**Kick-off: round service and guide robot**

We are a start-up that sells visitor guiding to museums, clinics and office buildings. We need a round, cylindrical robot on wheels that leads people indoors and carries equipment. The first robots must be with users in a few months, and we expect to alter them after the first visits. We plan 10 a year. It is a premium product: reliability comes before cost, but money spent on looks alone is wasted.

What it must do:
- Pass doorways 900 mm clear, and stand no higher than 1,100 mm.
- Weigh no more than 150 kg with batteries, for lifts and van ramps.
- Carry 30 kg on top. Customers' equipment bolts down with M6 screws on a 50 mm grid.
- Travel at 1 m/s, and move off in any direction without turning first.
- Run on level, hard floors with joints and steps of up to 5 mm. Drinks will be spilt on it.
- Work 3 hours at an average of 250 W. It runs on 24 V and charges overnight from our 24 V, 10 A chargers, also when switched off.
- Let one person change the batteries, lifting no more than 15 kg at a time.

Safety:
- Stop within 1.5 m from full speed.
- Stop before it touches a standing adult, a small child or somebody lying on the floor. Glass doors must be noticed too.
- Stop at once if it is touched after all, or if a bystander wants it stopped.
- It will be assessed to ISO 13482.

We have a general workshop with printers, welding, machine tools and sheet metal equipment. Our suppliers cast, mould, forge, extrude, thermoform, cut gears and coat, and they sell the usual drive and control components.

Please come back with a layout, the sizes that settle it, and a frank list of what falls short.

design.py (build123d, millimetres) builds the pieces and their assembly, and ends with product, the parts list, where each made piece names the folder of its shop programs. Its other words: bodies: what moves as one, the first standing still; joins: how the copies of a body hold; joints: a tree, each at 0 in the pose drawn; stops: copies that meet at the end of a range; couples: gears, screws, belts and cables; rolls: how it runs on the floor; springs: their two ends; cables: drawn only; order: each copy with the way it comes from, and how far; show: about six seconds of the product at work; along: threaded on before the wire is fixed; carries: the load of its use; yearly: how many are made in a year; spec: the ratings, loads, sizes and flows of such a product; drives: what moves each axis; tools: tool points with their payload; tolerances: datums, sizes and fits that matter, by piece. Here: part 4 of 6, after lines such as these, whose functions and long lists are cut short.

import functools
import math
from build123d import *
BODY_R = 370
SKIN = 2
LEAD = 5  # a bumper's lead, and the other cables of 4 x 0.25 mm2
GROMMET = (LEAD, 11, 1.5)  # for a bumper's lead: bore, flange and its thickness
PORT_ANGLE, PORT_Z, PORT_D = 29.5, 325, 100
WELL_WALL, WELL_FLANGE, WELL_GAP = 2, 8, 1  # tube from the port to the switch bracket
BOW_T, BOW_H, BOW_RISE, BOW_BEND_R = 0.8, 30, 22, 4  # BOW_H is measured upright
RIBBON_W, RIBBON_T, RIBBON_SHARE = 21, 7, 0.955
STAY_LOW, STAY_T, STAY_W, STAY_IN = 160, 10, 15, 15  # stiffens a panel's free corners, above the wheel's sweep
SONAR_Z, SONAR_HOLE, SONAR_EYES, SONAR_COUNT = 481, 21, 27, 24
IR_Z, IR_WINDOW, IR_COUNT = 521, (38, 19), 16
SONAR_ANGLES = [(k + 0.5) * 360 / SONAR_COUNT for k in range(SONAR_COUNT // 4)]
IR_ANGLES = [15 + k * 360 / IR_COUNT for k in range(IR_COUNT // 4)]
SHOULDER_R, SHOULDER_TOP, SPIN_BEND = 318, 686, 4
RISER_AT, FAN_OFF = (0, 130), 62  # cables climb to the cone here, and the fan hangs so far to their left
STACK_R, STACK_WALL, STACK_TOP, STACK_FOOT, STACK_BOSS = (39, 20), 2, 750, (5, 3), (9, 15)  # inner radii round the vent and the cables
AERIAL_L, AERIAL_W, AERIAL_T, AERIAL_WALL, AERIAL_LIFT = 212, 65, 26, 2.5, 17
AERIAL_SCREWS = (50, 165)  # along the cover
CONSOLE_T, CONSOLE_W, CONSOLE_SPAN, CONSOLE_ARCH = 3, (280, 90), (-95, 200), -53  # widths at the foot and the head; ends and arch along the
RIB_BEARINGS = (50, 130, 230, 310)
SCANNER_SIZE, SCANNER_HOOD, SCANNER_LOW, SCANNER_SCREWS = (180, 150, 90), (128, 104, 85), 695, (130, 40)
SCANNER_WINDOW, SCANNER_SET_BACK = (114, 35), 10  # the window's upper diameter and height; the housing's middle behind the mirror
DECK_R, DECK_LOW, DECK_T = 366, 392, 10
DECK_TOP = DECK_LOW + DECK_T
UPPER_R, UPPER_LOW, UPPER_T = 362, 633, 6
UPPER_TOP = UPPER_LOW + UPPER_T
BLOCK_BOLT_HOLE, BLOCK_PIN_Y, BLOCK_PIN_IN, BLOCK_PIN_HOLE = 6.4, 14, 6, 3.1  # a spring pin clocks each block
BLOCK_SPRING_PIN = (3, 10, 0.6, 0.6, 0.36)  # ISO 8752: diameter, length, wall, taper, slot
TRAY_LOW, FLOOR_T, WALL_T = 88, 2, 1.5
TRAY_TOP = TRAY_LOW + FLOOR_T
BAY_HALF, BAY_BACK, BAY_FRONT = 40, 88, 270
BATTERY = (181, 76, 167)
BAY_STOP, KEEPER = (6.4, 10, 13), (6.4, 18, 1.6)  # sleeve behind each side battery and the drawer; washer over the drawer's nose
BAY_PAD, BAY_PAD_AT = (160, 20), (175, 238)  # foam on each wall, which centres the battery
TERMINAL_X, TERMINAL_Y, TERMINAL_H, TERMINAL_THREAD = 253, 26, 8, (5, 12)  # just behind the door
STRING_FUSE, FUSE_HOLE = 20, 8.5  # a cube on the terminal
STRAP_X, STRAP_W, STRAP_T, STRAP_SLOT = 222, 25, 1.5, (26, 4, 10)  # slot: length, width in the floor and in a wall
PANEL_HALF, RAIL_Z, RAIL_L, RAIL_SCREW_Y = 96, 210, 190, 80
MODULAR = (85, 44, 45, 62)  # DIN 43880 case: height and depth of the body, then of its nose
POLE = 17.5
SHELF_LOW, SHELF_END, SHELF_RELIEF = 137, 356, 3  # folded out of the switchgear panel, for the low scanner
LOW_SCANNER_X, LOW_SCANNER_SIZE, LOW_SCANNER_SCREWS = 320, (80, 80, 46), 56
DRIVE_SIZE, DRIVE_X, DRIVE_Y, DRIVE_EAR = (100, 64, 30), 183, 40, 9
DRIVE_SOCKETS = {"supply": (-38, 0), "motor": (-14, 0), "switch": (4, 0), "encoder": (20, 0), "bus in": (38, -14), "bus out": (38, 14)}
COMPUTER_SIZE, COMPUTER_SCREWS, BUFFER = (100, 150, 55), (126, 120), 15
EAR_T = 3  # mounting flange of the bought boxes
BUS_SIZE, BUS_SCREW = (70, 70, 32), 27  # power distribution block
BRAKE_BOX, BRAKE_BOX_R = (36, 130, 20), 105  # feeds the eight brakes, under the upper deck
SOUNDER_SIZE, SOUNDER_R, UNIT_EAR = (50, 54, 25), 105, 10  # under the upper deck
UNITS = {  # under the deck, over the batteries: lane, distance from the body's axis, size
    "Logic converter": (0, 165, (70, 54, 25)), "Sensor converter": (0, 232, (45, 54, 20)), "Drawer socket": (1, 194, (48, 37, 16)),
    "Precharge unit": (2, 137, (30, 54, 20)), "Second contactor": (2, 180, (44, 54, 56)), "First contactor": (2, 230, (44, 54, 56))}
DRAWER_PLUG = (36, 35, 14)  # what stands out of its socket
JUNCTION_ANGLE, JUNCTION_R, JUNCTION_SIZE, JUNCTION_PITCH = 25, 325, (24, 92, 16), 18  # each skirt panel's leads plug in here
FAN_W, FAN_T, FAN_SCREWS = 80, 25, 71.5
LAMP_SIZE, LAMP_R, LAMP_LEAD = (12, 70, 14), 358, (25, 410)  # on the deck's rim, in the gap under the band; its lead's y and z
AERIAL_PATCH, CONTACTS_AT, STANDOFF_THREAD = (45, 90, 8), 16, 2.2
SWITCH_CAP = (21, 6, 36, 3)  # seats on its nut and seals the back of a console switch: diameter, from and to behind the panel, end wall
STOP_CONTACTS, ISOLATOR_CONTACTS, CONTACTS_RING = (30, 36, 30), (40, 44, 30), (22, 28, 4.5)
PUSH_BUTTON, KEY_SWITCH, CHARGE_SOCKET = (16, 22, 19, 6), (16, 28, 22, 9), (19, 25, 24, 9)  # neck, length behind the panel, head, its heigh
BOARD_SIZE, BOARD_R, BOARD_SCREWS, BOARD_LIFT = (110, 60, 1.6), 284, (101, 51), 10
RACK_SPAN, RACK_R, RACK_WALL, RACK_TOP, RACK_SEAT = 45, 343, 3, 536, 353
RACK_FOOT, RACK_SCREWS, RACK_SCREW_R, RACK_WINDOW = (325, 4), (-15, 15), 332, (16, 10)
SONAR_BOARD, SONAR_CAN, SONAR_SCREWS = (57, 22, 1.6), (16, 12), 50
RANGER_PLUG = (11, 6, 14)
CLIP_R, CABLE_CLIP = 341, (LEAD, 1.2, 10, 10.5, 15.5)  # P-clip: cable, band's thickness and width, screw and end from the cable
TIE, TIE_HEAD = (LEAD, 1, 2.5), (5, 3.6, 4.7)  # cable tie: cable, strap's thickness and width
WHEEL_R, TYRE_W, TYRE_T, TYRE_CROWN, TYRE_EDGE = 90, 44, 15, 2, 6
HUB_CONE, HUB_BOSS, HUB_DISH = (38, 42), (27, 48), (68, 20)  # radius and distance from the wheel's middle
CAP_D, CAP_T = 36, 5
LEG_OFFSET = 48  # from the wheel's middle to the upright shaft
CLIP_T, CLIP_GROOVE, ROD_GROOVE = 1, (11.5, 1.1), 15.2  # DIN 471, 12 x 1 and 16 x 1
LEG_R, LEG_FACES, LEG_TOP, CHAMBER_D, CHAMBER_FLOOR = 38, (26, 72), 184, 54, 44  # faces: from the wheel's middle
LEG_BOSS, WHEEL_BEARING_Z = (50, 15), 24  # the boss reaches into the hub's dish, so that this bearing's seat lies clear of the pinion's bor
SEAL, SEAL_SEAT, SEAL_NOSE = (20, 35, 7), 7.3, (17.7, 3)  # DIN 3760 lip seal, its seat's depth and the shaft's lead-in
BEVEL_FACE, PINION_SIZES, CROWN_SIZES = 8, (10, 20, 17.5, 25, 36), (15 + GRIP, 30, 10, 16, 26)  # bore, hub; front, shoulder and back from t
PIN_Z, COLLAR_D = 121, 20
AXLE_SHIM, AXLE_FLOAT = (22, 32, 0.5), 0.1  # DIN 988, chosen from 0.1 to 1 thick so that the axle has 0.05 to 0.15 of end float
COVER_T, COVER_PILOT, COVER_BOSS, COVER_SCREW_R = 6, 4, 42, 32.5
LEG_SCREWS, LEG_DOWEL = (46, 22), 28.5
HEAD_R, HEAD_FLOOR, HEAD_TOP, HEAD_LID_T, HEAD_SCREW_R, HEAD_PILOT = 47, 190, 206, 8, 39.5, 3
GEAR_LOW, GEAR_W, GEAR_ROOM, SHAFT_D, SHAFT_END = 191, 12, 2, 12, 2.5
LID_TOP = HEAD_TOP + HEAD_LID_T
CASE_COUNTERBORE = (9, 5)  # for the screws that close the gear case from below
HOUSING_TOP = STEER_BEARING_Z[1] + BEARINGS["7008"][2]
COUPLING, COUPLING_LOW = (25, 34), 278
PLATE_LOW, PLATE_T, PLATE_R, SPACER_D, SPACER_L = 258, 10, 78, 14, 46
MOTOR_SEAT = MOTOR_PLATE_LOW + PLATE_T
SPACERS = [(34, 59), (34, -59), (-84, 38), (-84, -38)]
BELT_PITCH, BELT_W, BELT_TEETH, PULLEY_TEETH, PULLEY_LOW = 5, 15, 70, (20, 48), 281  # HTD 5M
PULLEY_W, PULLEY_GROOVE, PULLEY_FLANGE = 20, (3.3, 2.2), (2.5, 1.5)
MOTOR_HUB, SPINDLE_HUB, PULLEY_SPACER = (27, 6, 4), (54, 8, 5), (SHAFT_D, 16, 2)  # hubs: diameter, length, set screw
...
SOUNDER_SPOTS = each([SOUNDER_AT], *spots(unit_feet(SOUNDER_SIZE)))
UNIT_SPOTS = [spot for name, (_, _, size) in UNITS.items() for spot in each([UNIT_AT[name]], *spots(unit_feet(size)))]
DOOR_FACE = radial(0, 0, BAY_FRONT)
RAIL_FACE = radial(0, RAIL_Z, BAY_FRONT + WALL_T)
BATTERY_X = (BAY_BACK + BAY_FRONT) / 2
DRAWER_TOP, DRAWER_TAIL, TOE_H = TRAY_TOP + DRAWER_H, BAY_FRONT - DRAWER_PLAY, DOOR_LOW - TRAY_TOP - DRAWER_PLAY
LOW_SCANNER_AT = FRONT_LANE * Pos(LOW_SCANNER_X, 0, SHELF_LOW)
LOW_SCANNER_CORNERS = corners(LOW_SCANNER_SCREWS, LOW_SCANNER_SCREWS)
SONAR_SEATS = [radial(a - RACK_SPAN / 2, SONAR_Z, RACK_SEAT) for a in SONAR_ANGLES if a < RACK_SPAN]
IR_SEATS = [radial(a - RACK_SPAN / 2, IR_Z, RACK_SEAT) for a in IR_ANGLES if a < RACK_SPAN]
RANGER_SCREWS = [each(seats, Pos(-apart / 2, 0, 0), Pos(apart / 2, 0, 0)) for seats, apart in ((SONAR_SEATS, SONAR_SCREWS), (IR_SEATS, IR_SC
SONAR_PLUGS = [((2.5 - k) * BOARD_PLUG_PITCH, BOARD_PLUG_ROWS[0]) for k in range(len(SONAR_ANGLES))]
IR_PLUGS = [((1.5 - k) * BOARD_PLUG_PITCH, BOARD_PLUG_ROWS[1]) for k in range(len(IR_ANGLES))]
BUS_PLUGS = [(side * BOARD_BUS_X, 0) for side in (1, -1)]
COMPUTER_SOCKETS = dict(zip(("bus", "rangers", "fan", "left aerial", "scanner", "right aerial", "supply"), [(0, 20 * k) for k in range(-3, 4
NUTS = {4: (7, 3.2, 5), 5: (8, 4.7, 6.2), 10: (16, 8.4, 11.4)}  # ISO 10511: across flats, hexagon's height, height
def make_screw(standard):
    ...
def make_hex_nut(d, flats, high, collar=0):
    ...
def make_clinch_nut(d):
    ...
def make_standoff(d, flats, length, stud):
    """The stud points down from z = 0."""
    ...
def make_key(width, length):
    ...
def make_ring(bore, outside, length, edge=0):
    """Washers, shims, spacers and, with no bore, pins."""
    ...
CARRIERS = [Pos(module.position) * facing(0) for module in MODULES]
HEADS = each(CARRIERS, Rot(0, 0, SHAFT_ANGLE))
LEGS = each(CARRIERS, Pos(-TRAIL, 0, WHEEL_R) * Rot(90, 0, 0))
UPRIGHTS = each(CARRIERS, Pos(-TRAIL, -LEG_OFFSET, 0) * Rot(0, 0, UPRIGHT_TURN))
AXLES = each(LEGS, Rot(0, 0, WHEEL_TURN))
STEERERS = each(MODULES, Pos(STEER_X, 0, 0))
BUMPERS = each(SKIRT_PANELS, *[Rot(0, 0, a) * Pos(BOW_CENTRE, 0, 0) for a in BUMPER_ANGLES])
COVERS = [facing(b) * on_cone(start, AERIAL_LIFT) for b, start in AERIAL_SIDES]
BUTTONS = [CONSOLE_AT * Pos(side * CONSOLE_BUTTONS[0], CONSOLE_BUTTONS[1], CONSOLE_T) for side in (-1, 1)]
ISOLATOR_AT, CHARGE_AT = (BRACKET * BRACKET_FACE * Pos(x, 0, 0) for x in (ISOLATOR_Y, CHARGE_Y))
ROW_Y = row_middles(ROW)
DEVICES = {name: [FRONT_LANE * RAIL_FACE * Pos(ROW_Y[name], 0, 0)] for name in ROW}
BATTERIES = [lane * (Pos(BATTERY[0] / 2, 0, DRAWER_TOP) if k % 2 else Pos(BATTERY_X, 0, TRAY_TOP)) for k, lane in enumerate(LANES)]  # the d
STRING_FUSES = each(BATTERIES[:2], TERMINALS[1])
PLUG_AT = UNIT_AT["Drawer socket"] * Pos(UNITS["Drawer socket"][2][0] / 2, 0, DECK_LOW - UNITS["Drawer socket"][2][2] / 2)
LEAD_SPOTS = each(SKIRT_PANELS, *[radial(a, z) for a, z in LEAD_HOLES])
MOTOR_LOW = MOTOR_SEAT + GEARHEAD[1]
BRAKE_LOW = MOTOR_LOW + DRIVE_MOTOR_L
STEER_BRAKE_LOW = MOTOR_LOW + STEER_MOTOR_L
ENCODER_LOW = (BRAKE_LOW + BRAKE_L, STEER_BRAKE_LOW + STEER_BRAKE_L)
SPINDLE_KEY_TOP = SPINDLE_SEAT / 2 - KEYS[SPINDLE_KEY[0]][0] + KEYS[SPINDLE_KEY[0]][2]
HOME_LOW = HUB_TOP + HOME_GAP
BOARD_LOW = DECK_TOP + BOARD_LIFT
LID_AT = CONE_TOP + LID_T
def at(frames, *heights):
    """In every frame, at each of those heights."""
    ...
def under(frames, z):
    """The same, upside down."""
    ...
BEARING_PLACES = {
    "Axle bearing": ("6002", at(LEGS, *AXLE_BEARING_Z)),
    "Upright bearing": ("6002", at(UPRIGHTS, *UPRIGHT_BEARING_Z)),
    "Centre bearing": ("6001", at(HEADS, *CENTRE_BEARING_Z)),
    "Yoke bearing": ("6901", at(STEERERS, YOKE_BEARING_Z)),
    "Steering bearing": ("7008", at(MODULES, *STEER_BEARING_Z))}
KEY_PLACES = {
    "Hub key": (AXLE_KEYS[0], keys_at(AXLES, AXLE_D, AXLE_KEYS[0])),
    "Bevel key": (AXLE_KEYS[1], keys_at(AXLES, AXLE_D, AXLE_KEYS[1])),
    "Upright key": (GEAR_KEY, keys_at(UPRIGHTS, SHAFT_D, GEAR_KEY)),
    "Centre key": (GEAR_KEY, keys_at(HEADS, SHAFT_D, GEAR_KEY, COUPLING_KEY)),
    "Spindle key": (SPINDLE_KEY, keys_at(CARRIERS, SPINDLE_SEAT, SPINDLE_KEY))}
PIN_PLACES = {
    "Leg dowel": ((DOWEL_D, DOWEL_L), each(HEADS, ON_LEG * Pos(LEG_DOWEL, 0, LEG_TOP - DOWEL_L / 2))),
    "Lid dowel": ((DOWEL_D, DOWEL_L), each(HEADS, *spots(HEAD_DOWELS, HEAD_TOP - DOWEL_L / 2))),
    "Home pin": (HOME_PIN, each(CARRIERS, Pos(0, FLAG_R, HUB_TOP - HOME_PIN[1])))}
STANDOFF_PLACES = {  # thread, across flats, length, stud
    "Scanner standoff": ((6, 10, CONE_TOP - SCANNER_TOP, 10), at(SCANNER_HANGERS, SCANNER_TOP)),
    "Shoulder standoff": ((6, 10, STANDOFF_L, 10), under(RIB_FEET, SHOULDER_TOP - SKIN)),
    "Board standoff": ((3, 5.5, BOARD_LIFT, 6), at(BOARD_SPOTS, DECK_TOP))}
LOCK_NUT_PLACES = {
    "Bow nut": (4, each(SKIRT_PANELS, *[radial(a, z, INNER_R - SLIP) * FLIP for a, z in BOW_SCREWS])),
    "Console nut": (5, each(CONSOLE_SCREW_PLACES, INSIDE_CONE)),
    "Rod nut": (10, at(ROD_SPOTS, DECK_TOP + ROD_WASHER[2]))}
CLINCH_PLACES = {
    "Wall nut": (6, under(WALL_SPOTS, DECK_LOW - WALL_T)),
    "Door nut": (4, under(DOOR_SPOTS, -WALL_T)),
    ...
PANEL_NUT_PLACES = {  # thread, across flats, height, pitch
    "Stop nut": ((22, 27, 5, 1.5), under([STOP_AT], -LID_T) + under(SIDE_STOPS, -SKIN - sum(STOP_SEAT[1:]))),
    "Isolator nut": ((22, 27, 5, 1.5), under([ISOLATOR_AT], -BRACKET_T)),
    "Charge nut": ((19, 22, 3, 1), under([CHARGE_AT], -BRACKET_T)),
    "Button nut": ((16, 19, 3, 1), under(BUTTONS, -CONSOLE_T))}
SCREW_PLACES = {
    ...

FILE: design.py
    "Junction screw": ("ISO4762 M4x25", under(JUNCTION_SPOTS, DECK_LOW - JUNCTION_SIZE[2])),
    "Fan screw": ("TAPPING 3.9x38", under(each([FAN_AT], *spots(FAN_CORNERS)), -SKIN - FAN_T)),
    "Sounder screw": ("ISO4762 M4x8", under(SOUNDER_SPOTS, UPPER_LOW - EAR_T)),
    "Unit screw": ("ISO4762 M4x12", under(UNIT_SPOTS, DECK_LOW - EAR_T)),
    "Shelf screw": ("ISO7380 M4x8", at(each([LOW_SCANNER_AT], *spots(LOW_SCANNER_CORNERS)), WALL_T)),
    "Bay stop screw": ("ISO4762 M6x20", at(STOP_SPOTS[:2], TRAY_TOP + BAY_STOP[2]) + at(STOP_SPOTS[2:], TRAY_TOP + BAY_STOP[2] + KEEPER[2])),
    "Drive screw": ("ISO4762 M4x12", at(DRIVE_SPOTS, DECK_TOP + EAR_T)),
    "Computer screw": ("ISO7380 M4x8", at(COMPUTER_SPOTS, DECK_TOP + BUFFER + EAR_T)),
    "Rack screw": ("ISO4762 M4x12", at(RACK_SPOTS, DECK_TOP + RACK_FOOT[1])),
    "Ranger screw": ("TAPPING 2.9x9.5", at(each(RACKS, *RANGER_SCREWS[0], *RANGER_SCREWS[1]), SONAR_BOARD[2])),
    "Board screw": ("ISO7380 M3x6", at(BOARD_SPOTS, BOARD_LOW + BOARD_SIZE[2])),
    "Cap screw": ("ISO10642 M6x16", under(AXLES, -HUB_BOSS[1] - CAP_T)),
    "Cover screw": ("ISO4762 M5x16", each(LEGS, *spots(COVER_SCREWS, LEG_FACES[1] + COVER_T))),
    "Leg screw": ("ISO10642 M6x16", each(each(HEADS, ON_LEG), *spots(corners(*LEG_SCREWS), HEAD_FLOOR))),
    "Head screw": ("ISO10642 M5x16", each(HEADS, *spots(HEAD_SCREWS, LID_TOP))),
    "Case screw": ("ISO4762 M5x25", under(each(HEADS, *spots(CASE_SCREWS)), LEG_TOP + CASE_COUNTERBORE[1])),
    "Spindle screw": ("ISO10642 M5x14", under(each(CARRIERS, *spots(SPINDLE_SCREWS)), HEAD_TOP)),
    "Housing screw": ("ISO4762 M6x20", each(MODULES, *spots(HOUSING_SCREWS, PLATE_LOW + PLATE_T))),
    "Lower post screw": ("ISO4762 M6x20", under(each(MODULES, *spots(SPACERS)), PLATE_LOW)),
    "Upper post screw": ("ISO4762 M6x20", each(MODULES, *spots(SPACERS, MOTOR_SEAT))),
    "Motor screw": ("ISO4762 M4x16", each(MODULES, *spots(MOTOR_CORNERS, MOTOR_SEAT + MOTOR_FLANGE[1]))),
    "Yoke screw": ("ISO4762 M4x25", each(MODULES, *spots(YOKE_BOLTS, MOTOR_SEAT + MOTOR_FLANGE[1]))),
    "Damper screw": ("ISO4762 M5x20", at(DAMPER_SPOTS, DECK_TOP)),
    "Cam screw": ("ISO4762 M5x12", each(MODULES, Pos(CAM_X, 0, MOTOR_SEAT + CAM_T))),
    "Coupling screw": ("ISO4026 M4x5", each(HEADS, radial(0, COUPLING_LOW + COUPLING_SCREW, COUPLING[0] / 2))),
    "Motor pulley screw": ("ISO4026 M4x6", each(STEERERS, MOTOR_SET_SCREW * Pos(0, 0, MOTOR_HUB[0] / 2))),
    "Spindle pulley screw": ("ISO4026 M5x6", each(CARRIERS, SPINDLE_SET_SCREW * Pos(0, 0, SPINDLE_KEY_TOP + 6)))}
PLACES = {
    "Deck": at(LANES[:1], DECK_LOW),
    "Upper deck": at(LANES[:1], UPPER_LOW),
    "Frame post": at(POST_SPOTS, DECK_TOP),
    "Panel block": at(SKIRT_BLOCKS, DECK_LOW) + at(BAND_BLOCKS, UPPER_LOW),
    "Foot block": at(FOOT_BLOCKS, TRAY_TOP),
    "Block pin": each(at(SKIRT_BLOCKS, DECK_LOW) + at(BAND_BLOCKS, UPPER_LOW), BLOCK_PIN * Pos(0, 0, BLOCK_SPRING_PIN[1] - BLOCK_PIN_IN)),
    "Foot pin": each(at(FOOT_BLOCKS, TRAY_TOP), BLOCK_PIN * FLIP * Pos(0, 0, BLOCK_SPRING_PIN[1] - BLOCK_PIN_IN)),
    "Tray floor": at(LANES[:1], TRAY_LOW),
    "Left wall": LANES,
    "Right wall": LANES,
    "Battery door": each(LANES[:3], DOOR_FACE),
    "Battery drawer": [REAR_LANE],
    "Bay stop": at(STOP_SPOTS, TRAY_TOP),
    "Drawer keeper": at(STOP_SPOTS[2:], TRAY_TOP + BAY_STOP[2]),
    "Switchgear panel": [FRONT_LANE * DOOR_FACE],
    "Switch bracket": [BRACKET],
    "Skirt panel": SKIRT_PANELS[:3],
    "Port panel": SKIRT_PANELS[3:],
    "Port well": [BRACKET],
    "Skirt stay": at(SKIRT_PANELS, STAY_LOW),
    "Bumper bow": BUMPERS,
    "Bumper pad": BUMPERS,
    "Short bumper pad": BUMPERS,
    "Ribbon switch": BUMPERS,
    "Band panel": BAND_PANELS[:1] + BAND_PANELS[2:],
    "Side band panel": BAND_PANELS[1:2],
    "Shoulder": [Location()],
    "Cone": [Location()],
    "Lid": [Pos(0, 0, LID_AT)],
    "Cone rib": [facing(b) for b in RIB_BEARINGS],
    "Console": [CONSOLE_AT],
    "Console knob": at(CONSOLE_SCREW_PLACES[1:], CONSOLE_T),
    "Push button": BUTTONS[:1],
    "Key switch": BUTTONS[1:],
    "Switch cap": BUTTONS,
    "Aerial cradle": [facing(b) * on_cone(0) for b, _ in AERIAL_SIDES],
    "Aerial cover": COVERS,
    "Aerial": each(COVERS, Pos(0, sum(AERIAL_SCREWS) / 2, AERIAL_T - AERIAL_WALL)),
    "Warning lamp": each(LANES, Pos(LAMP_R, 0, DECK_TOP)),
    "Scanner housing": [Location()],
    "Scanner hood": [Location()],
    "Stop body": STOPS,
    "Stop head": STOPS,
    "Stop contacts": STOPS,
    "Stop saddle": SIDE_STOP_PLACES,
    "Stop backing": SIDE_STOP_PLACES,
    "Sensor rack": RACKS,
    "Ultrasonic ranger": each(RACKS, *SONAR_SEATS),
    "Infrared ranger": each(RACKS, *IR_SEATS),
    "Sensor board": at(BOARDS, BOARD_LOW),
    "Servo drive": at(DRIVES, DECK_TOP),
    "Computer": at(LANES[:1], DECK_TOP + BUFFER),
    "Buffer": at(COMPUTER_SPOTS, DECK_TOP),
    "Fan": at([FAN_AT], -SKIN),
    "Vent stack": [FAN_AT],
    "Sounder": at([SOUNDER_AT], UPPER_LOW),
    "Bus block": at(LANES[:1], DECK_LOW),
    "Brake box": at([BRAKE_BOX_AT], UPPER_LOW),
    "Bumper junction": at(JUNCTIONS, DECK_LOW),
    "Deck bush": at(CABLE_SPOTS, DECK_TOP),
    "Riser bush": [Pos(*RISER_AT, UPPER_TOP)],
    "Shoulder bush": [Pos(*RISER_AT, SHOULDER_TOP)],
    "Aerial bush": AERIAL_CABLE_PLACES,
    "Skirt grommet": LEAD_SPOTS,
    "Cable tie": each(LEAD_SPOTS, Pos(0, 0, -SKIN - GROMMET[2] - TIE_HEAD[2] / 2) * Rot(-90, 0, 0)),
    "Cable clip": under(CLIPS, DECK_LOW),
    "Battery": BATTERIES,
    "Bay pad": each(LANES, *[Pos(BAY_PAD_AT[0], side * BAY_HALF, BAY_PAD_AT[1]) * Rot(90 * side, 0, 0) for side in (-1, 1)]),
    "String fuse": STRING_FUSES,
    "Fuse bush": at(STRING_FUSES, STRING_FUSE),
    "Battery strap": each(SIDE_LANES, Pos(STRAP_X, 0, TRAY_TOP)),
    "Drawer strap": [REAR_LANE * Pos(0, 0, DRAWER_TOP) * Rot(0, 0, 90)],
    "Drawer plug": [PLUG_AT],
    "Low scanner housing": [LOW_SCANNER_AT],
    "Low scanner hood": at([LOW_SCANNER_AT], -LOW_SCANNER_SIZE[2]),
    "Rail": [FRONT_LANE * RAIL_FACE],
    **DEVICES,
    **{name: at([place], DECK_LOW) for name, place in UNIT_AT.items()},
    "Breaker toggles": DEVICES["Breaker row"],
    "Isolator knob": [ISOLATOR_AT],
    "Isolator contacts": [ISOLATOR_AT],
    "Charge socket": [CHARGE_AT],
    "Tyre": AXLES,
    "Hub": AXLES,
    "Hub cap": under(AXLES, -HUB_BOSS[1]),
    "Seal sleeve": AXLES,
    "Lip seal": at(LEGS, LEG_BOSS[1] + SEAL_SEAT - SEAL[2]),
    "Axle": AXLES,
    "Bevel wheel": at(AXLES, LEG_OFFSET),
    "Bevel shim": at(AXLES, *BEVEL_SHIM_Z),
    "Leg": LEGS,
    "Axle cover": LEGS,
    "Axle shim": at(LEGS, AXLE_END + AXLE_FLOAT),
    "Upright shaft": UPRIGHTS,
    "Ring spacer": UPRIGHTS,
    "Bevel pinion": at(UPRIGHTS, WHEEL_R),
    "Pinion pin": each(UPRIGHTS, radial(0, PIN_Z, PINION_SIZES[1] / 2) * Rot(0, 0, 90)),  # its slot lies in the line of the load
    "Spur wheel": at(UPRIGHTS, GEAR_LOW),
    "Upright circlip": at(UPRIGHTS, GEAR_TOP),
    "Gear head": HEADS,
    "Head lid": HEADS,
    "Spindle": CARRIERS,
    "Centre shaft": HEADS,
    "Spur pinion": at(HEADS, GEAR_LOW),
    "Gear spacer": at(HEADS, GEAR_TOP),
    "Centre circlip": at(HEADS, GEAR_LOW - CLIP_T, CENTRE_CLIPS[1]),
    "Coupling": at(HEADS, COUPLING_LOW),
    "Spindle nut": at(CARRIERS, HOUSING_TOP),
    "Spindle pulley": CARRIERS,
    "Motor pulley": STEERERS,
    "Pulley spacer": under(STEERERS, PULLEY_LOW),
    "Pulley yoke": STEERERS,
    "Belt": at(MODULES, PULLEY_LOW + PULLEY_W / 2),
    "Steering housing": MODULES,
    "Steering spacer": CARRIERS,
    "Module plate": MODULES,
    "Motor plate": MODULES,
    "Plate post": each(MODULES, *spots(SPACERS, PLATE_LOW + PLATE_T)),
    "Tension cam": each(MODULES, Pos(CAM_X, 0, MOTOR_SEAT)),
    "Guide sleeve": ROD_SPOTS,
    "Lower bush": under(ROD_SPOTS, GUIDE_LOW + BUSH_SEAT),
    "Upper bush": at(ROD_SPOTS, GUIDE_TOP - BUSH_SEAT),
    "Bump stop": under(ROD_SPOTS, ROD_SHOULDER),
    "Droop stop": at(ROD_SPOTS, STOP_WASHER_TOP),
    "Stop washer": under(ROD_SPOTS, STOP_WASHER_TOP),
    "Guide rod": ROD_SPOTS,
    "Spring": at(ROD_SPOTS, MOTOR_SEAT),
    "Damper body": at(DAMPER_SPOTS, PLATE_LOW + PLATE_T),
    "Damper rod": at(DAMPER_SPOTS, DECK_LOW),
    "Rod circlip": at(ROD_SPOTS, ROD_CLIP + CLIP_GROOVE[1] - CLIP_T),
    "Rod washer": at(ROD_SPOTS, DECK_TOP),
    "Wheel gearhead": at(MODULES, MOTOR_SEAT),
    "Wheel motor shaft": at(HEADS, MOTOR_SEAT),
    "Wheel motor": each(at(MODULES, MOTOR_LOW), Rot(0, 0, 90)),
    "Wheel brake": each(at(MODULES, BRAKE_LOW), Rot(0, 0, 90)),
    "Wheel encoder": at(MODULES, ENCODER_LOW[0]),
    "Steering gearhead": at(STEERERS, MOTOR_SEAT),
    "Steering motor shaft": at(STEERERS, MOTOR_SEAT),
    "Steering motor": each(at(STEERERS, MOTOR_LOW), Rot(0, 0, -90)),
    "Steering brake": each(at(STEERERS, STEER_BRAKE_LOW), Rot(0, 0, 180)),
    "Steering encoder": at(STEERERS, ENCODER_LOW[1]),
    "Home switch": each(MODULES, Pos(0, -HOME_R, HOME_LOW)),
    "Home switch nut": each(MODULES, Pos(0, -HOME_R, MOTOR_SEAT)),
    **{f"{name} {side}": places for name, (_, places) in BEARING_PLACES.items() for side in ("inner", "outer")},
    **{name: places for table in (KEY_PLACES, PIN_PLACES, STANDOFF_PLACES, LOCK_NUT_PLACES, CLINCH_PLACES, PANEL_NUT_PLACES, SCREW_PLACES) for name, (_, places) in table.items()}}


def placed(piece, name):
    return [place * piece for place in PLACES[name]]


def standard(name):
    """The copies of a screw, nut, pin, key, standoff or bearing ring from the tables above."""
    bearing, _, side = name.rpartition(" ")
    if bearing in BEARING_PLACES:
        piece = (make_inner_ring if side == "inner" else make_outer_ring)(BEARING_PLACES[bearing][0])
    elif name in KEY_PLACES:
        piece = make_key(*KEY_PLACES[name][0][:2])
    elif name in PIN_PLACES:
        piece = make_ring(0, *PIN_PLACES[name][0], 0.4)
    elif name in STANDOFF_PLACES:
        piece = make_standoff(*STANDOFF_PLACES[name][0])
    elif name in LOCK_NUT_PLACES:
        piece = make_hex_nut(d := LOCK_NUT_PLACES[name][0], *NUTS[d])
    elif name in CLINCH_PLACES:
        piece = make_clinch_nut(CLINCH_PLACES[name][0])
    elif name in PANEL_NUT_PLACES:
        piece = make_hex_nut(*PANEL_NUT_PLACES[name][0][:3])
    else:
        piece = make_screw(SCREW_PLACES[name][0])
    return placed(piece, name)


# A cable with several cores is drawn as one line, without its plugs and lugs or the ties of the harness

POWER, MOTOR_CABLE, CHAIN, SIGNAL, THIN, WIRE = 6, 6, 6, 4, 3, 2.5  # diameters: 10 mm2 or 2 x 2.5; 3 x 1.5 mm2; eight cores; screened, or 4 mm2; sensor or coil; 1.5 mm2
CABLE_BEND = 3.2  # diameters
RED, BLACK, GREY, VIOLET, ORANGE = "red rubber", "black rubber", "grey rubber", "#5a3a8a plastic", "#d9701e plastic"
POST_TOP, DRAWER_POST_TOP = (low + BATTERY[2] + TERMINAL_H for low in (TRAY_TOP, DRAWER_TOP))
DRAWER_TERMINAL_X = BATTERY[0] / 2 + TERMINAL_X - BATTERY_X
ROW_LOW, ROW_TOP = RAIL_Z - MODULAR[0] / 2, RAIL_Z + MODULAR[0] / 2
INNER_ROW, MIDDLE_ROW, OUTER_ROW = 284, 298, 312  # terminals above and below the switchgear
RELAY_LEVELS = {  # the relay's upper terminals, and the height at which the cable of each runs: all above the drawer's way
    "minus": 283, "precharge": 295, "first coil": 299, "second coil": 303, "feedback": 307, "sounder": 313, "edges back": 319, "brakes": 325,
    "drives": 332, "computer": 339, "reset": 346, "key": 352, "charge pilot": 280, "scanner": 358, "stop": 364, "edges out": 300}
RELAY_TERMINALS = {name: (280 + 11 * (k // 4), 0.6 * (k % 4) - 0.9) for k, name in enumerate(RELAY_LEVELS)}  # distance from the body's axis, and poles from its middle
MOUTH, TURN_X = 272, 62  # where cables enter a lane above its door, and where they leave it for the next
BUS_LOW, BUS_EDGE = DECK_LOW - BUS_SIZE[2], 24
FEED_AT, CLIMB_X = (95, 7), 105  # in a deck's bush: the drives' feeds, and the other cables
CLIMBS = {"drives": (90, 0), "computer": (95.8, 0), "reset": (101.5, 2.7), "key": (101.5, -2.7), "scanner": (107, 2.7), "stop": (107, -2.7)}  # in the front lane's bush
DRIVE_TOP = DECK_TOP + DRIVE_SIZE[2] + PLUG_H
COMPUTER_TOP = DECK_TOP + BUFFER + COMPUTER_SIZE[2] + PLUG_H
SOCKET_R = MOTOR_D / 2 + 6
LEAD_R, RANGER_R, RING_R, BRAKE_RING = 345, 328, 274, (152, 602)  # circles that cables follow; the last with its height
RISERS = [Pos(*RISER_AT) * Pos(x, y) for x, y in circle(9, 9)]


def via(frame, *points):
    return [(frame * Pos(*point)).position for point in points]


def upright(frame, x, y, *heights):
    return via(frame, *[(x, y, z) for z in heights])


def round_about(frame, r, z, start, end):
    steps = math.ceil(abs(end - start) / 13)
    return via(frame, *[(*polar(r, start + (end - start) * k / steps), z) for k in range(steps + 1)])


def cable(d, finish, points, body="frame"):
    """Runs from point to point with a round bend at each corner. Its start and first bend ride on that body."""
    ways = [(b - a).normalized() for a, b in zip(points, points[1:])]
    through = [(points[0], ways[0])]
    for corner, before, after in zip(points[1:], ways, ways[1:]):
        reach = max(CABLE_BEND * d * math.tan(math.radians(before.get_angle(after)) / 2), d)
        through += [(corner - before * reach, before), (corner + after * reach, after)]
    through.append((points[-1], ways[-1]))
    return {"d": d, "finish": finish, "through": [[body if k < 3 else "frame", list(point), list(way)] for k, (point, way) in enumerate(through)]}


def to_drive(number, socket, z):
    return upright(DRIVES[number % len(DRIVES)], *DRIVE_SOCKETS[socket], z, DRIVE_TOP)


def to_computer(socket, z):
    return upright(LANES[0], *COMPUTER_SOCKETS[socket], z, COMPUTER_TOP)


def to_board(number, plug, z):
    return upright(BOARDS[number % len(BOARDS)], *plug, z, BOARD_LOW + BOARD_SIZE[2])


def to_brake_box(x, y, z):
    return upright(BRAKE_BOX_AT, x, y, z, UPPER_LOW - BRAKE_BOX[2])


def to_bus(lane, y, z):
    return upright(lane, BUS_EDGE, y, z, BUS_LOW)


def to_unit(name, x, y, z):
    """Up to a terminal in the underside of a unit that hangs from the deck."""
    return upright(UNIT_AT[name], x, y, z, DECK_LOW - UNITS[name][2][2])


def from_device(name, x, pole, z, across=None):
    """Up or down to z from the terminal on that side, so many poles from the device's middle."""
    start = upright(FRONT_LANE, x, ROW_Y[name] + pole * POLE, ROW_TOP if z > RAIL_Z else ROW_LOW, z)
    return start + (via(FRONT_LANE, (MOUTH, across, z)) if across is not None else [])


def to_device(*terminal):
    return from_device(*terminal)[::-1]


def from_relay(terminal, across=22):
    return from_device("Safety relay", *RELAY_TERMINALS[terminal], RELAY_LEVELS[terminal], across)


def turn_into(lane, y, own_y, z):
    """Out of the front lane at y, past the bus block, and into that lane at its own y."""
    return via(FRONT_LANE, (TURN_X, y, z)) + via(lane, (TURN_X, own_y, z))


def from_battery(number, sign):
    """From a terminal of a side battery along its top, past the strap's buckle."""
    return via(LANES[number], (TERMINAL_X - 6, sign * TERMINAL_Y, POST_TOP), (165, sign * TERMINAL_Y, POST_TOP))

def battery_cables():
    """The two side batteries are one string. The drawer's two are the other, wired on the drawer and ending in its plug."""
    fuse_up, bus_z, feed_z, link_z, plug_z = STRING_FUSE - POWER, BUS_LOW - 22, 289, 299, PLUG_AT.position.Z
    _, middle, (long, _, _) = UNITS["Drawer socket"]
    x, top, socket, plug = DRAWER_TERMINAL_X, DRAWER_POST_TOP, middle - long / 2, middle + long / 2 + DRAWER_PLUG[0]
    into_plug = lambda y, z: [(plug + 22, y, z), (plug + 22, y, plug_z), (plug, y, plug_z)]
    out_of_socket = lambda y: [(socket, y, plug_z), (socket - 22, y, plug_z), (socket - 22, y, bus_z)]
    side_link = via(LANES[0], (TERMINAL_X - STRING_FUSE / 2, TERMINAL_Y, POST_TOP + fuse_up), (165, TERMINAL_Y, POST_TOP + fuse_up), (100, TERMINAL_Y, link_z))
    side_link += via(LANES[2], (TURN_X, -TERMINAL_Y, link_z), (110, -TERMINAL_Y, POST_TOP)) + from_battery(2, -1)[:1]
    side_feed = from_battery(2, 1) + via(LANES[2], (110, 31, feed_z)) + turn_into(LANES[2], -31, 31, feed_z)[::-1]
    drawer_feed = via(REAR_LANE, *out_of_socket(8), (75, 8, feed_z)) + via(FRONT_LANE, (TURN_X, -22, feed_z))
    drawer_link = [(x - STRING_FUSE / 2, TERMINAL_Y, top + fuse_up), (130, TERMINAL_Y, top + fuse_up), (90, TERMINAL_Y, top), (6 - x, TERMINAL_Y, top)]
    return [
        cable(POWER, RED, side_link),
        cable(POWER, RED, side_feed + to_device("Main fuse", INNER_ROW, 0, feed_z, -31)),
        cable(POWER, BLACK, from_battery(0, -1) + via(LANES[0], (100, -16, bus_z)) + to_bus(LANES[0], -10, bus_z)),
        cable(POWER, RED, via(REAR_LANE, *drawer_link)),
        cable(POWER, RED, via(REAR_LANE, (6 - x, -TERMINAL_Y, top), (90, -TERMINAL_Y, top), (150, 8, 295), *into_plug(8, 295))),
        cable(POWER, BLACK, via(REAR_LANE, (x, -TERMINAL_Y, top), (x, -TERMINAL_Y, 305), *into_plug(-8, 305))),
        cable(POWER, RED, drawer_feed + to_device("Main fuse", MIDDLE_ROW, 0, feed_z, -22)),
        cable(POWER, BLACK, via(REAR_LANE, *out_of_socket(-8)) + to_bus(REAR_LANE, -8, bus_z))]


def power_cables():
    """Each fuse, breaker and contactor has its feed on one side and its load on the other."""
    bus_z, loop_z, below = BUS_LOW - 22, 316, -ISOLATOR_CONTACTS[1] / 2
    isolator = [via(ISOLATOR_AT, *[(x, below - drop, -CONTACTS_AT - ISOLATOR_CONTACTS[2] / 2) for drop in (0, 20)]) for x in (-9, 9)]
    charge = [via(CHARGE_AT, *[(x, y, -CHARGE_SOCKET[1] - back) for back in (0, 11)]) for x, y in ((-3, -4), (0, 4), (4, -3))]
    to_contactors = from_device("Breaker row", MIDDLE_ROW, -1, 300) + turn_into(LANES[2], -31, 28, 300) + via(LANES[2], (200, 28, 300))
    cables = [
        cable(POWER, RED, isolator[0] + upright(FRONT_LANE, 290, -118, 250, 134) + to_device("Main fuse", OUTER_ROW, 0, 134)),
        cable(POWER, RED, isolator[1] + upright(FRONT_LANE, 300, -104, 250, 146) + to_device("Breaker row", MIDDLE_ROW, -1, 146)),
        cable(POWER, RED, to_contactors + to_unit("First contactor", 12, 16, 300)),
        cable(POWER, RED, to_unit("First contactor", -12, -16, loop_z)[::-1] + to_unit("Second contactor", 12, 16, loop_z)),
        cable(POWER, RED, to_unit("Second contactor", -12, -16, loop_z)[::-1] + via(LANES[2], (130, -16, loop_z), (90, -16, bus_z)) + to_bus(LANES[2], -16, bus_z)),
        cable(SIGNAL, RED, from_device("Main fuse", INNER_ROW, 0, 154) + to_device("Breaker row", OUTER_ROW, -2, 154)),
        cable(WIRE, RED, charge[0] + via(FRONT_LANE, (279, -52, 300)) + to_device("Breaker row", MIDDLE_ROW, -2, 300)),
        cable(WIRE, BLACK, charge[1] + via(FRONT_LANE, (MOUTH, -32, 332)) + to_bus(FRONT_LANE, -10, bus_z)),
        cable(WIRE, GREY, charge[2] + via(FRONT_LANE, (278, -28, 310), (OUTER_ROW, -10, 280)) + from_relay("charge pilot", None)[::-1]),
        cable(WIRE, RED, from_device("Breaker row", MIDDLE_ROW, 2, 264) + to_device("Battery guard", MIDDLE_ROW, 0, 264)),
        cable(WIRE, RED, from_device("Battery guard", MIDDLE_ROW, 0, 156) + to_device("Safety relay", MIDDLE_ROW, -0.5, 156)),
        cable(WIRE, BLACK, from_device("Battery guard", INNER_ROW, 0, 156) + to_device("Safety relay", INNER_ROW, -0.5, 156)),
        cable(WIRE, BLACK, from_relay("minus", 29) + via(FRONT_LANE, (235, 29, RELAY_LEVELS["minus"]), (185, 29, 345)) + to_bus(FRONT_LANE, 12, 345))]
    for name, pole, z, y in (("Logic converter", 1, 355, -22), ("Sensor converter", 0, 350, -30)):
        low = z - 79
        feed = from_device("Breaker row", MIDDLE_ROW, pole, low) + via(FRONT_LANE, (235, 35, low), (185, 35, z)) + turn_into(LANES[0], 35, y, z)
        cables += [cable(WIRE, RED, feed + to_unit(name, 0, -20, z)), cable(WIRE, BLACK, to_unit(name, 0, 20, z - 5)[::-1] + to_bus(LANES[0], 8 + 8 * pole, z - 5))]
    for number in range(len(DRIVES)):
        lane, y, z = LANES[number // 2], FEED_AT[1] * (number % 2 or -1), DECK_LOW - BUS_SIZE[2] / 2
        cables.append(cable(POWER, RED, via(lane, (BUS_SIZE[0] / 2, y, z)) + upright(lane, FEED_AT[0], y, z, 465) + to_drive(number, "supply", 465)))
    return cables


def relay_cables():
    """The contactors' coils, their mirror contacts in series, the precharge, the brakes, the sounder and the low scanner."""
    into = lambda terminal, y: from_relay(terminal) + turn_into(LANES[2], -y, y, RELAY_LEVELS[terminal])
    ends = {"precharge": ("Precharge unit", 8, 19), "first coil": ("First contactor", 12, -16), "second coil": ("Second contactor", 12, -16), "feedback": ("First contactor", 5, 0)}
    cables = [cable(THIN, GREY, into(terminal, 14) + to_unit(*end, RELAY_LEVELS[terminal])) for terminal, end in ends.items()]
    brake_z, sounder_z, scanner_z = RELAY_LEVELS["brakes"], RELAY_LEVELS["sounder"], SHELF_LOW - LOW_SCANNER_SIZE[2] / 2
    brakes = from_relay("brakes") + turn_into(LANES[0], 22, 0, brake_z) + upright(LANES[0], FEED_AT[0] + 2, 0, brake_z, UPPER_LOW - BRAKE_BOX[2])
    sounder = into("sounder", 8) + upright(LANES[2], CLIMB_X, 0, sounder_z, UPPER_LOW - SOUNDER_SIZE[2])
    low_scanner = via(FRONT_LANE, (OUTER_ROW, LOW_SCANNER_SIZE[1] / 2, scanner_z)) + to_device("Safety relay", OUTER_ROW, 0.5, scanner_z)
    return cables + [
        cable(THIN, GREY, to_unit("First contactor", -5, 0, 326)[::-1] + to_unit("Second contactor", 0, 0, 326)),
        cable(WIRE, RED, to_unit("Precharge unit", -8, -8, 350)[::-1] + to_bus(LANES[2], -8, 350)),
        cable(SIGNAL, GREY, brakes), cable(LEAD, GREY, sounder), cable(LEAD, GREY, low_scanner)]


def lamp_cables():
    """Each through its rack, up behind the post, and round under the upper deck to the sounder."""
    cables, (y, low), r, socket_z = [], LAMP_LEAD, 256, UPPER_LOW - SOUNDER_SIZE[2]
    for k, (lane, z, own_y) in enumerate(zip(LANES, (596, 588, 580, 588), (-7, -18, 7, 18))):
        start, end = 90 * k - 180 + arc_angle(y, r), math.copysign(14, own_y)
        around = round_about(LANES[2], r, z, start + math.copysign(10, -start), end) if lane is not LANES[2] else []
        cables.append(cable(THIN, GREY, via(lane, (LAMP_R - LAMP_SIZE[0] / 2, y, low)) + upright(lane, r, y, low, z) + around + upright(SOUNDER_AT, 15, own_y, z, socket_z)))
    return cables


def round_to_brake_box(k, which, start):
    """From above a brake of that module, under the upper deck, to its socket."""
    side, order = (-1, 1, 1, -1)[k], 2 * (k > 1) + which
    r, z = BRAKE_RING[0] + 5 * (3 - order), BRAKE_RING[1] - 12
    return round_about(LANES[0], r, z + 4 * order, (90 * k + 135 + start) % 360 - 180, side * 26) + to_brake_box(8, side * (42 - 12 * order), z + 4 * order - 6)


def module_cables(k):
    """Its wheel drive lies in the lane on one side of it, its steering drive in the other."""
    module, steerer, body, wheel, steer = MODULES[k], STEERERS[k], f"slider {k + 1}", 2 * k, 2 * k - 1
    wheel_z, steer_z, *brake_z = (z - SOCKET_DOWN for z in (BRAKE_LOW, STEER_BRAKE_LOW, *ENCODER_LOW))
    tops, gap = [z + ENCODER[1] + PLUG_H for z in ENCODER_LOW], (MOTOR_D + MOTOR_HOLE) / 4
    return [
        cable(MOTOR_CABLE, ORANGE, via(module, (0, SOCKET_R, wheel_z), (0, 62, wheel_z)) + to_drive(wheel, "motor", 475), body),
        cable(THIN, GREY, via(module, (0, SOCKET_R, brake_z[0]), (0, 50, brake_z[0]), (-30, 50, 560)) + round_to_brake_box(k, 0, 6 - 12 * (k in (1, 2))), body),
        cable(SIGNAL, GREY, upright(module, 0, 0, tops[0], 550) + to_drive(wheel, "encoder", 535), body),
        cable(MOTOR_CABLE, ORANGE, via(steerer, (0, -SOCKET_R, steer_z)) + upright(steerer, 0, -50, steer_z, 495) + to_drive(steer, "motor", 495), body),
        cable(THIN, GREY, via(steerer, (-SOCKET_R, 0, brake_z[1]), (-48, 0, brake_z[1]), (-36, 0, 545)) + round_to_brake_box(k, 1, 6 - 12 * (k in (1, 2))), body),
        cable(SIGNAL, GREY, upright(steerer, 0, 0, tops[1], 525) + to_drive(steer, "encoder", 515), body),
        cable(THIN, GREY, upright(module, 0, -HOME_R, HOME_LOW + HOME_L, 360) + upright(module, 0, -gap, 380, 450) + to_drive(steer, "switch", 462), body)]


def climb(terminal, top):
    """From the safety relay along the front lane and up through its bush."""
    return from_relay(terminal) + upright(FRONT_LANE, *CLIMBS[terminal], RELAY_LEVELS[terminal], top)


def can_cables():
    """From the computer to the safety relay, and from there through all drives; the last one ends the bus with its own resistor.
    The drives' chain has eight cores: CAN, logic supply, and both channels of safe torque off."""
    cables = [
        cable(SIGNAL, VIOLET, climb("computer", 525) + to_computer("bus", 525)),
        cable(CHAIN, VIOLET, climb("drives", 490) + via(FRONT_LANE, (100, -42, 490)) + to_drive(6, "bus in", 490))]
    for number in range(6, 5 + len(DRIVES)):
        around = via(MODULES[(number + 1) // 2 % len(MODULES)], (36, -30, 460), (36, 30, 460)) if number % 2 else []
        cables.append(cable(CHAIN, VIOLET, to_drive(number, "bus out", 460)[::-1] + around + to_drive(number + 1, "bus in", 460)))
    return cables


def from_converter(name, y, low, top):
    """From its output, in along the first lane and up through the bush."""
    return to_unit(name, -12, y, low)[::-1] + upright(LANES[0], CLIMB_X, y, low, top)


def ring_cables():
    """Each ranger to its board, and the boards in a chain between the computer and their converter."""
    cables, start = [], RACK_SEAT - RANGER_PLUG[2]
    for k, panel in enumerate(BAND_PANELS):
        for angles, plugs, z in ((SONAR_ANGLES, SONAR_PLUGS, SONAR_Z), (IR_ANGLES, IR_PLUGS, IR_Z)):
            for angle, plug in zip(angles, plugs):
                far = abs(angle - 45) > 25  # it has to pass a post or another ranger
                around = via(panel, (*polar(RANGER_R, 45 + math.copysign(21, angle - 45)), z - 8)) if far else []
                cables.append(cable(WIRE, GREY, via(panel, (*polar(start, angle), z), (*polar(RANGER_R, angle), z)) + around + to_board(k, plug, z - 8 * far)))
    for k in (1, 2, 3):
        cables.append(cable(SIGNAL, GREY, to_board(k, BUS_PLUGS[1], 440)[::-1] + round_about(QUADRANTS[k], RING_R, 440, 20, 70) + to_board(k + 1, BUS_PLUGS[0], 440)))
    fan_z, (_, fan_y) = -SKIN - FAN_T / 2, COMPUTER_SOCKETS["fan"]
    for finish, x in ((RED, -WIRE), (BLACK, WIRE)):  # they hang free in the upper deck's middle hole
        hanging = via(FAN_AT, (x - 25, FAN_W / 2, fan_z), (x - 25, 110, fan_z), (x - 25, 110, -80))
        cables.append(cable(WIRE, finish, hanging + upright(LANES[0], -x, fan_y, 590, COMPUTER_TOP)))
    return cables + [
        cable(SIGNAL, GREY, to_computer("rangers", 554)[::-1] + to_board(1, BUS_PLUGS[0], 554)),
        cable(SIGNAL, RED, from_converter("Sensor converter", -3, 340, 485) + via(LANES[0], (215, -22, 485)) + to_board(0, BUS_PLUGS[1], 485)),
        cable(SIGNAL, RED, from_converter("Logic converter", 3, 350, 505) + to_computer("supply", 505))]


def to_junction(k, socket, z):
    return upright(JUNCTIONS[k], *JUNCTION_SOCKETS[socket], z, DECK_LOW - JUNCTION_SIZE[2] - PLUG_H)


def bumper_cables():
    """Two four-wire leads to each panel's junction; the junctions in a ring that starts and ends at the safety relay."""
    cables, loop_z, chain_z = [], 346, 364
    middle, under_well = 45 + JUNCTION_ANGLE, PORT_Z - PORT_D / 2 - 2 * WELL_FLANGE
    for k, panel in enumerate(SKIRT_PANELS):
        for number, (angle, z) in enumerate(LEAD_HOLES):
            end, run_z = bow_point(1 - RIBBON_SHARE, BOW_R + BOW_T + RIBBON_T / 2), 329 + 7 * number
            outside = via(BUMPERS[2 * k + number], end) + via(panel, (*polar(BODY_R + 27, angle), z), (*polar(LEAD_R, angle), z))
            inside = round_about(panel, LEAD_R, run_z, angle + 8, middle - 4 - 3 * number)
            if k == len(SKIRT_PANELS) - 1 and angle < PORT_ANGLE:
                inside = [inside[0], *round_about(panel, LEAD_R + 6, under_well, PORT_ANGLE - 12, PORT_ANGLE + 12), *inside[-2:]]
            cables.append(cable(LEAD, BLACK, outside + inside + to_junction(k, 2 - number, run_z)))
        if k < len(CLIPS):
            held = via(PLACES["Cable clip"][k], *[(0, y, CABLE_CLIP[0] / 2 + CABLE_CLIP[1]) for y in (-20, 20)])
            onward = round_about(panel, CLIP_R - 4, chain_z, middle - 18, 12) + held + via(panel, (*polar(CLIP_R, -8), loop_z)) + to_junction(k - 1, 3, loop_z)
        else:
            onward = from_relay("edges out", None)[::-1]
        cables.append(cable(LEAD, BLACK, to_junction(k, 0, loop_z)[::-1] + onward))
    z = RELAY_LEVELS["edges back"]
    back = from_relay("edges back") + turn_into(LANES[2], -20, 33, z) + via(LANES[2], (MOUTH + 10, 33, z))
    return cables + [cable(LEAD, BLACK, back + to_junction(len(CLIPS) - 1, 3, z))]


def cone_cables():
    """Down the riser: aerials and scanner to the computer; stop button, scanner and console to the safety relay."""
    back, stop_z = SCANNER_SIZE[1] / 2 + SCANNER_SET_BACK, -CONTACTS_AT - STOP_CONTACTS[2] / 2
    down = lambda number, z, low: upright(RISERS[number], 0, 0, z, low)
    over_stack = lambda k, behind: upright(BUTTONS[k], 0, 0, -behind, -SWITCH_CAP[2] - 17) + via(Location(), (40 - 80 * k, 215, STACK_TOP + 20))
    cables = [cable(SIGNAL, GREY, via(Location(), (20, back, 780), (20, back + 20, 780)) + down(8, 780, 556) + to_computer("scanner", 556))]
    patch = AERIAL_LIFT + AERIAL_T - AERIAL_WALL - AERIAL_PATCH[2]
    for (bearing, _), through, socket, number, low in zip(AERIAL_SIDES, AERIAL_CABLE_PLACES, ("left aerial", "right aerial"), (1, 0), (536, 546)):
        around = round_about(facing(0), 205, 795, bearing * 1.25, math.copysign(150, bearing))
        cables.append(cable(THIN, BLACK, upright(through, 0, 0, patch, -22) + around + down(number, 795, low) + to_computer(socket, low)))
    starts = {
        "reset": (over_stack(0, PUSH_BUTTON[1]), 2, STACK_TOP + 20),
        "key": (over_stack(1, KEY_SWITCH[1]), 3, STACK_TOP + 20),
        "scanner": (via(Location(), (-20, back, 780), (-20, back + 20, 780)), 5, 780),
        "stop": (via(STOP_AT, (-STOP_CONTACTS[0] / 2, 0, stop_z), (-STOP_CONTACTS[0], 0, stop_z)) + via(Location(), (0, 100, LID_AT + stop_z)), 6, 860)}
    for k, (terminal, (start, number, top)) in enumerate(starts.items()):
        over = 564 + 6 * k
        cables.append(cable(LEAD, GREY, start + down(number, top, over) + climb(terminal, over)[::-1]))
    for way, place in zip((-1, 1), SIDE_STOPS):  # the side stop buttons, in series with the lid's; between the ribs and the scanner's standoffs
        link = via(STOP_AT, (-STOP_CONTACTS[0] / 2, 8 * way, stop_z), (-STOP_CONTACTS[0], 8 * way, stop_z))
        link += via(Location(), (65 * way, -48, LID_AT + stop_z), (98 * way, 0, LID_AT + stop_z))
        cables.append(cable(LEAD, GREY, link + via(place, (0, STOP_CONTACTS[1], stop_z), (0, STOP_CONTACTS[1] / 2, stop_z))))
    return cables


# ---- Order of assembly

ABOVE, BELOW, OUTWARD = (0, 0, 1), (0, 0, -1), (1, 0, 0)


def copies(*names):
    return [f"{name}-{k + 1}" for name in names for k in range(len(PLACES[name]))]


def share(k, *names, of=4):
    """The copies of those pieces that belong to the k-th module, panel or lane."""
    return [copy for name in names for copy in copies(name)[k * len(PLACES[name]) // of:(k + 1) * len(PLACES[name]) // of]]


def way_of(place, axis):
    return [round(v, 6) for v in (place * Pos(*axis)).position - place.position]


def put(names, travel, axis=ABOVE):
    """Steps that bring each copy in along that axis of its own; those that come the same way share a step."""
    ways = {}
    for copy in names:
        name, _, number = copy.rpartition("-")
        ways.setdefault(tuple(way_of(PLACES[name][int(number) - 1], axis)), []).append(copy)
    return [{"put": together, "from": list(way), "travel": travel} for way, together in ways.items()]


def screw_in(names):
    length = float(SCREW_PLACES[names[0].rpartition("-")[0]][0].partition("x")[2])
    return put(names, length + 2)


def first(*names):
    return [{"put": list(names)}]


def laid(names, how):
    return [{"put": [copy], "in_place": how} for copy in names]


def group(name, steps, way, travel):
    """Built aside, then brought in that way."""
    return [{"group": name, "steps": steps}, {"put": [f"@{name}"], "from": list(way), "travel": travel}]


def pinned(block, pin, way):
    """Each block gets its spring pin, and then comes in that way."""
    return [step for one, own in zip(copies(block), copies(pin)) for step in group(one.lower(), first(one) + put([own], BLOCK_PIN_IN + 2), way, 10)]


def module_order(k):
    own = functools.partial(share, k)
    bearing = lambda name, which: own(f"{name} inner")[which::2] + own(f"{name} outer")[which::2]
    toward_cover, n = way_of(LEGS[k], ABOVE), k + 1
    upright_shaft = (
        first(*own("Upright shaft")) + put(bearing("Upright bearing", 0), 30, BELOW) + put(own("Ring spacer"), 72) + put(bearing("Upright bearing", 1), 30)
        + put(own("Bevel pinion"), 20, BELOW) + put(own("Pinion pin"), 22) + put(own("Upright key"), 5))
    axle = (
        first(*own("Axle")) + put(bearing("Axle bearing", 0), 92, BELOW) + put(own("Bevel shim")[:1], 29) + put(own("Bevel key"), 5) + put(own("Bevel wheel"), 32)
        + put(own("Bevel shim")[1:], 12) + put(bearing("Axle bearing", 1), 11))
    centre_shaft = first(*own("Centre shaft")) + put(bearing("Centre bearing", 1), 30) + laid(own("Centre circlip")[1:], "opened") + put(own("Centre key")[1:], 5)
    spindle = (
        first(*own("Spindle")) + group(f"centre shaft {n}", centre_shaft, ABOVE, 125) + put(bearing("Centre bearing", 0), 32, BELOW)
        + put(own("Head lid"), 28, BELOW) + screw_in(own("Spindle screw")) + put(own("Gear spacer"), 24, BELOW) + put(own("Centre key")[:1], 5)
        + put(own("Spur pinion"), 17, BELOW) + laid(own("Centre circlip")[:1], "opened"))
    carrier = (
        first(*own("Leg")) + group(f"axle {n}", axle, toward_cover, 120) + group(f"upright shaft {n}", upright_shaft, ABOVE, 80)
        + group(f"axle cover {n}", first(*own("Axle cover")) + put(own("Axle shim"), 20, BELOW), toward_cover, 18) + screw_in(own("Cover screw"))
        + put(own("Lip seal"), 82, BELOW) + put(own("Seal sleeve"), 84, BELOW) + put(own("Hub key"), 5)
        + put(own("Leg dowel"), 10) + put(own("Gear head"), 24) + screw_in(own("Leg screw")) + put(own("Spur wheel"), 17) + laid(own("Upright circlip"), "opened")
        + put(own("Lid dowel"), 10) + group(f"spindle {n}", spindle, ABOVE, 26) + screw_in(own("Head screw")) + screw_in(own("Case screw"))
        + group(f"wheel {n}", first(*own("Hub")) + laid(own("Tyre"), "poured"), way_of(LEGS[k], BELOW), 72) + put(own("Hub cap"), 6) + screw_in(own("Cap screw")))
    # The steering bearings are pressed in by their outer rings, and then slide down the spindle by hand
    housing = (
        first(*own("Steering housing")) + put(bearing("Steering bearing", 0), 24, BELOW) + put(own("Steering spacer"), 30) + put(bearing("Steering bearing", 1), 17))
    module_plate = first(*own("Module plate")) + put(own("Plate post"), 10) + screw_in(own("Lower post screw"))
    # Pulley and belt go into the yoke's window first; the shaft follows through them into the bearing, whose inner ring is backed through the hole below
    yoke = (
        first(*own("Pulley yoke")) + put(bearing("Yoke bearing", 0), 52) + put(own("Pulley spacer"), 46, BELOW)
        + group(f"belt {n}", first(*own("Motor pulley")) + put(own("Belt"), 20, BELOW), way_of(MODULES[k], OUTWARD), 46))
    motor_plate = (
        first(*own("Motor plate")) + put(own("Home switch"), 14) + put(own("Home switch nut"), 30) + put(own("Tension cam"), 10) + screw_in(own("Cam screw"))
        + group(f"yoke {n}", yoke, BELOW, 12) + put(own("Steering gearhead", "Steering motor shaft", "Steering motor", "Steering brake", "Steering encoder"), 54)
        + screw_in(own("Yoke screw")) + screw_in(own("Motor pulley screw")))
    wheel_motor = (
        first(*own("Wheel gearhead", "Wheel motor shaft", "Wheel motor", "Wheel brake", "Wheel encoder")) + put(own("Coupling"), 16, BELOW) + screw_in(own("Coupling screw")))
    sleeves, rods, washers = [], [], []
    for j in range(k * len(RODS), n * len(RODS)):
        one = functools.partial(share, j, of=len(ROD_SPOTS))
        sleeves += group(f"sleeve {j + 1}", first(*one("Guide sleeve")) + put(one("Lower bush", "Upper bush"), BUSH_SEAT + 2), ABOVE, 28)
        rods += group(f"rod {j + 1}", first(*one("Guide rod")) + put(one("Bump stop"), 160), ABOVE, 150)
        washers += group(f"stop washer {j + 1}", first(*one("Stop washer")) + put(one("Droop stop"), 5), BELOW, 11)
    # The spindle's nut is tightened while it stands free above the housing, before the module plate comes
    return (
        carrier + group(f"housing {n}", housing, ABOVE, 98) + put(own("Spindle nut"), 50) + group(f"module plate {n}", module_plate, ABOVE, 60)
        + screw_in(own("Housing screw")) + put(own("Spindle key"), 7) + put(own("Spindle pulley"), 33) + screw_in(own("Spindle pulley screw")) + put(own("Home pin"), 20)
        + sleeves + group(f"motor plate {n}", motor_plate, ABOVE, 95) + screw_in(own("Upper post screw"))
        + group(f"wheel motor {n}", wheel_motor, ABOVE, 76) + screw_in(own("Motor screw"))
        + put(own("Damper body", "Damper rod"), 70) + put(own("Spring"), 50) + rods + washers + laid(own("Rod circlip"), "opened"))


def top_order():
    steps = first("Lid-1") + put(["Cone-1"], 10, BELOW) + put(copies("Aerial bush"), 7) + screw_in(copies("Lid plug"))
    for k in range(len(AERIAL_SIDES)):
        cover = first(*share(k, "Aerial cover", of=2)) + put(share(k, "Aerial", of=2), 26, BELOW)
        steps += put(share(k, "Aerial cradle", of=2), 10) + group(f"aerial {k + 1}", cover, way_of(COVERS[k], ABOVE), 10) + screw_in(share(k, "Aerial screw", of=2))
    console = first("Console-1") + put(copies("Push button", "Key switch"), 30) + put(copies("Button nut"), 27) + put(copies("Switch cap"), 24, BELOW)
    steps += group("console", console, way_of(CONSOLE_AT, ABOVE), 40) + screw_in(["Console screw-1"]) + put(["Console knob-1"], 16) + put(copies("Console nut"), 13)
    steps += put(copies("Stop saddle"), 10) + put(copies("Stop body", "Stop head"), 18) + put(copies("Stop backing"), 16, BELOW)
    steps += put(copies("Stop nut"), 12) + put(copies("Stop contacts"), 10, BELOW)
    scanner = first("Scanner housing-1", "Scanner hood-1") + put(copies("Scanner standoff"), 12)
    for k, rib in enumerate(copies("Cone rib")):
        steps += group(rib.lower(), first(rib) + put(share(k, "Rib foot nut", "Rib head nut"), 4), BELOW, 240)
    steps += screw_in(copies("Lid screw")[:len(RIB_HEADS)])
    steps += group("scanner", scanner, BELOW, 250) + screw_in(copies("Lid screw")[len(RIB_HEADS):])
    vent = put(["Vent stack-1"], 10) + put(["Fan-1"], 10, BELOW) + screw_in(copies("Fan screw"))
    steps += group("shoulder", first("Shoulder-1") + put(copies("Seam nut"), 4) + put(["Shoulder bush-1"], 7) + vent, BELOW, 70)
    steps += put(copies("Shoulder standoff"), 12)
    deck = (
        first("Upper deck-1") + pinned("Panel block", "Block pin", BELOW)[2 * len(SKIRT_BLOCKS):] + screw_in(copies("Band block bolt")) + put(copies("Frame post"), 10, BELOW)
        + screw_in(copies("Post head bolt")) + put(["Sounder-1", "Brake box-1"], 10, BELOW) + screw_in(copies("Sounder screw")) + screw_in(copies("Brake box screw"))
        + put(["Riser bush-1"], 12))
    return steps + group("upper deck", deck, BELOW, 20) + screw_in(copies("Standoff screw"))


def skirt_order(k):
    own, panel = functools.partial(share, k), copies("Skirt panel", "Port panel")[k]
    steps = first(panel) + put(own("Skirt stay"), 10) + put(own("Skirt grommet"), 6) + put(own("Bumper pad", "Short bumper pad"), 10, OUTWARD)
    steps += put(copies("Port well") * (panel == "Port panel-1"), 10, (-1, 0, 0)) + put(own("Bumper bow"), 10, OUTWARD)
    steps += screw_in(own("Bow screw")) + put(own("Bow nut"), 9) + put(own("Ribbon switch"), 10, OUTWARD)
    return group(f"skirt {k + 1}", steps + laid(own("Cable tie"), "tied"), way_of(LANES[k], OUTWARD), 120) + screw_in(own("Skirt screw"))
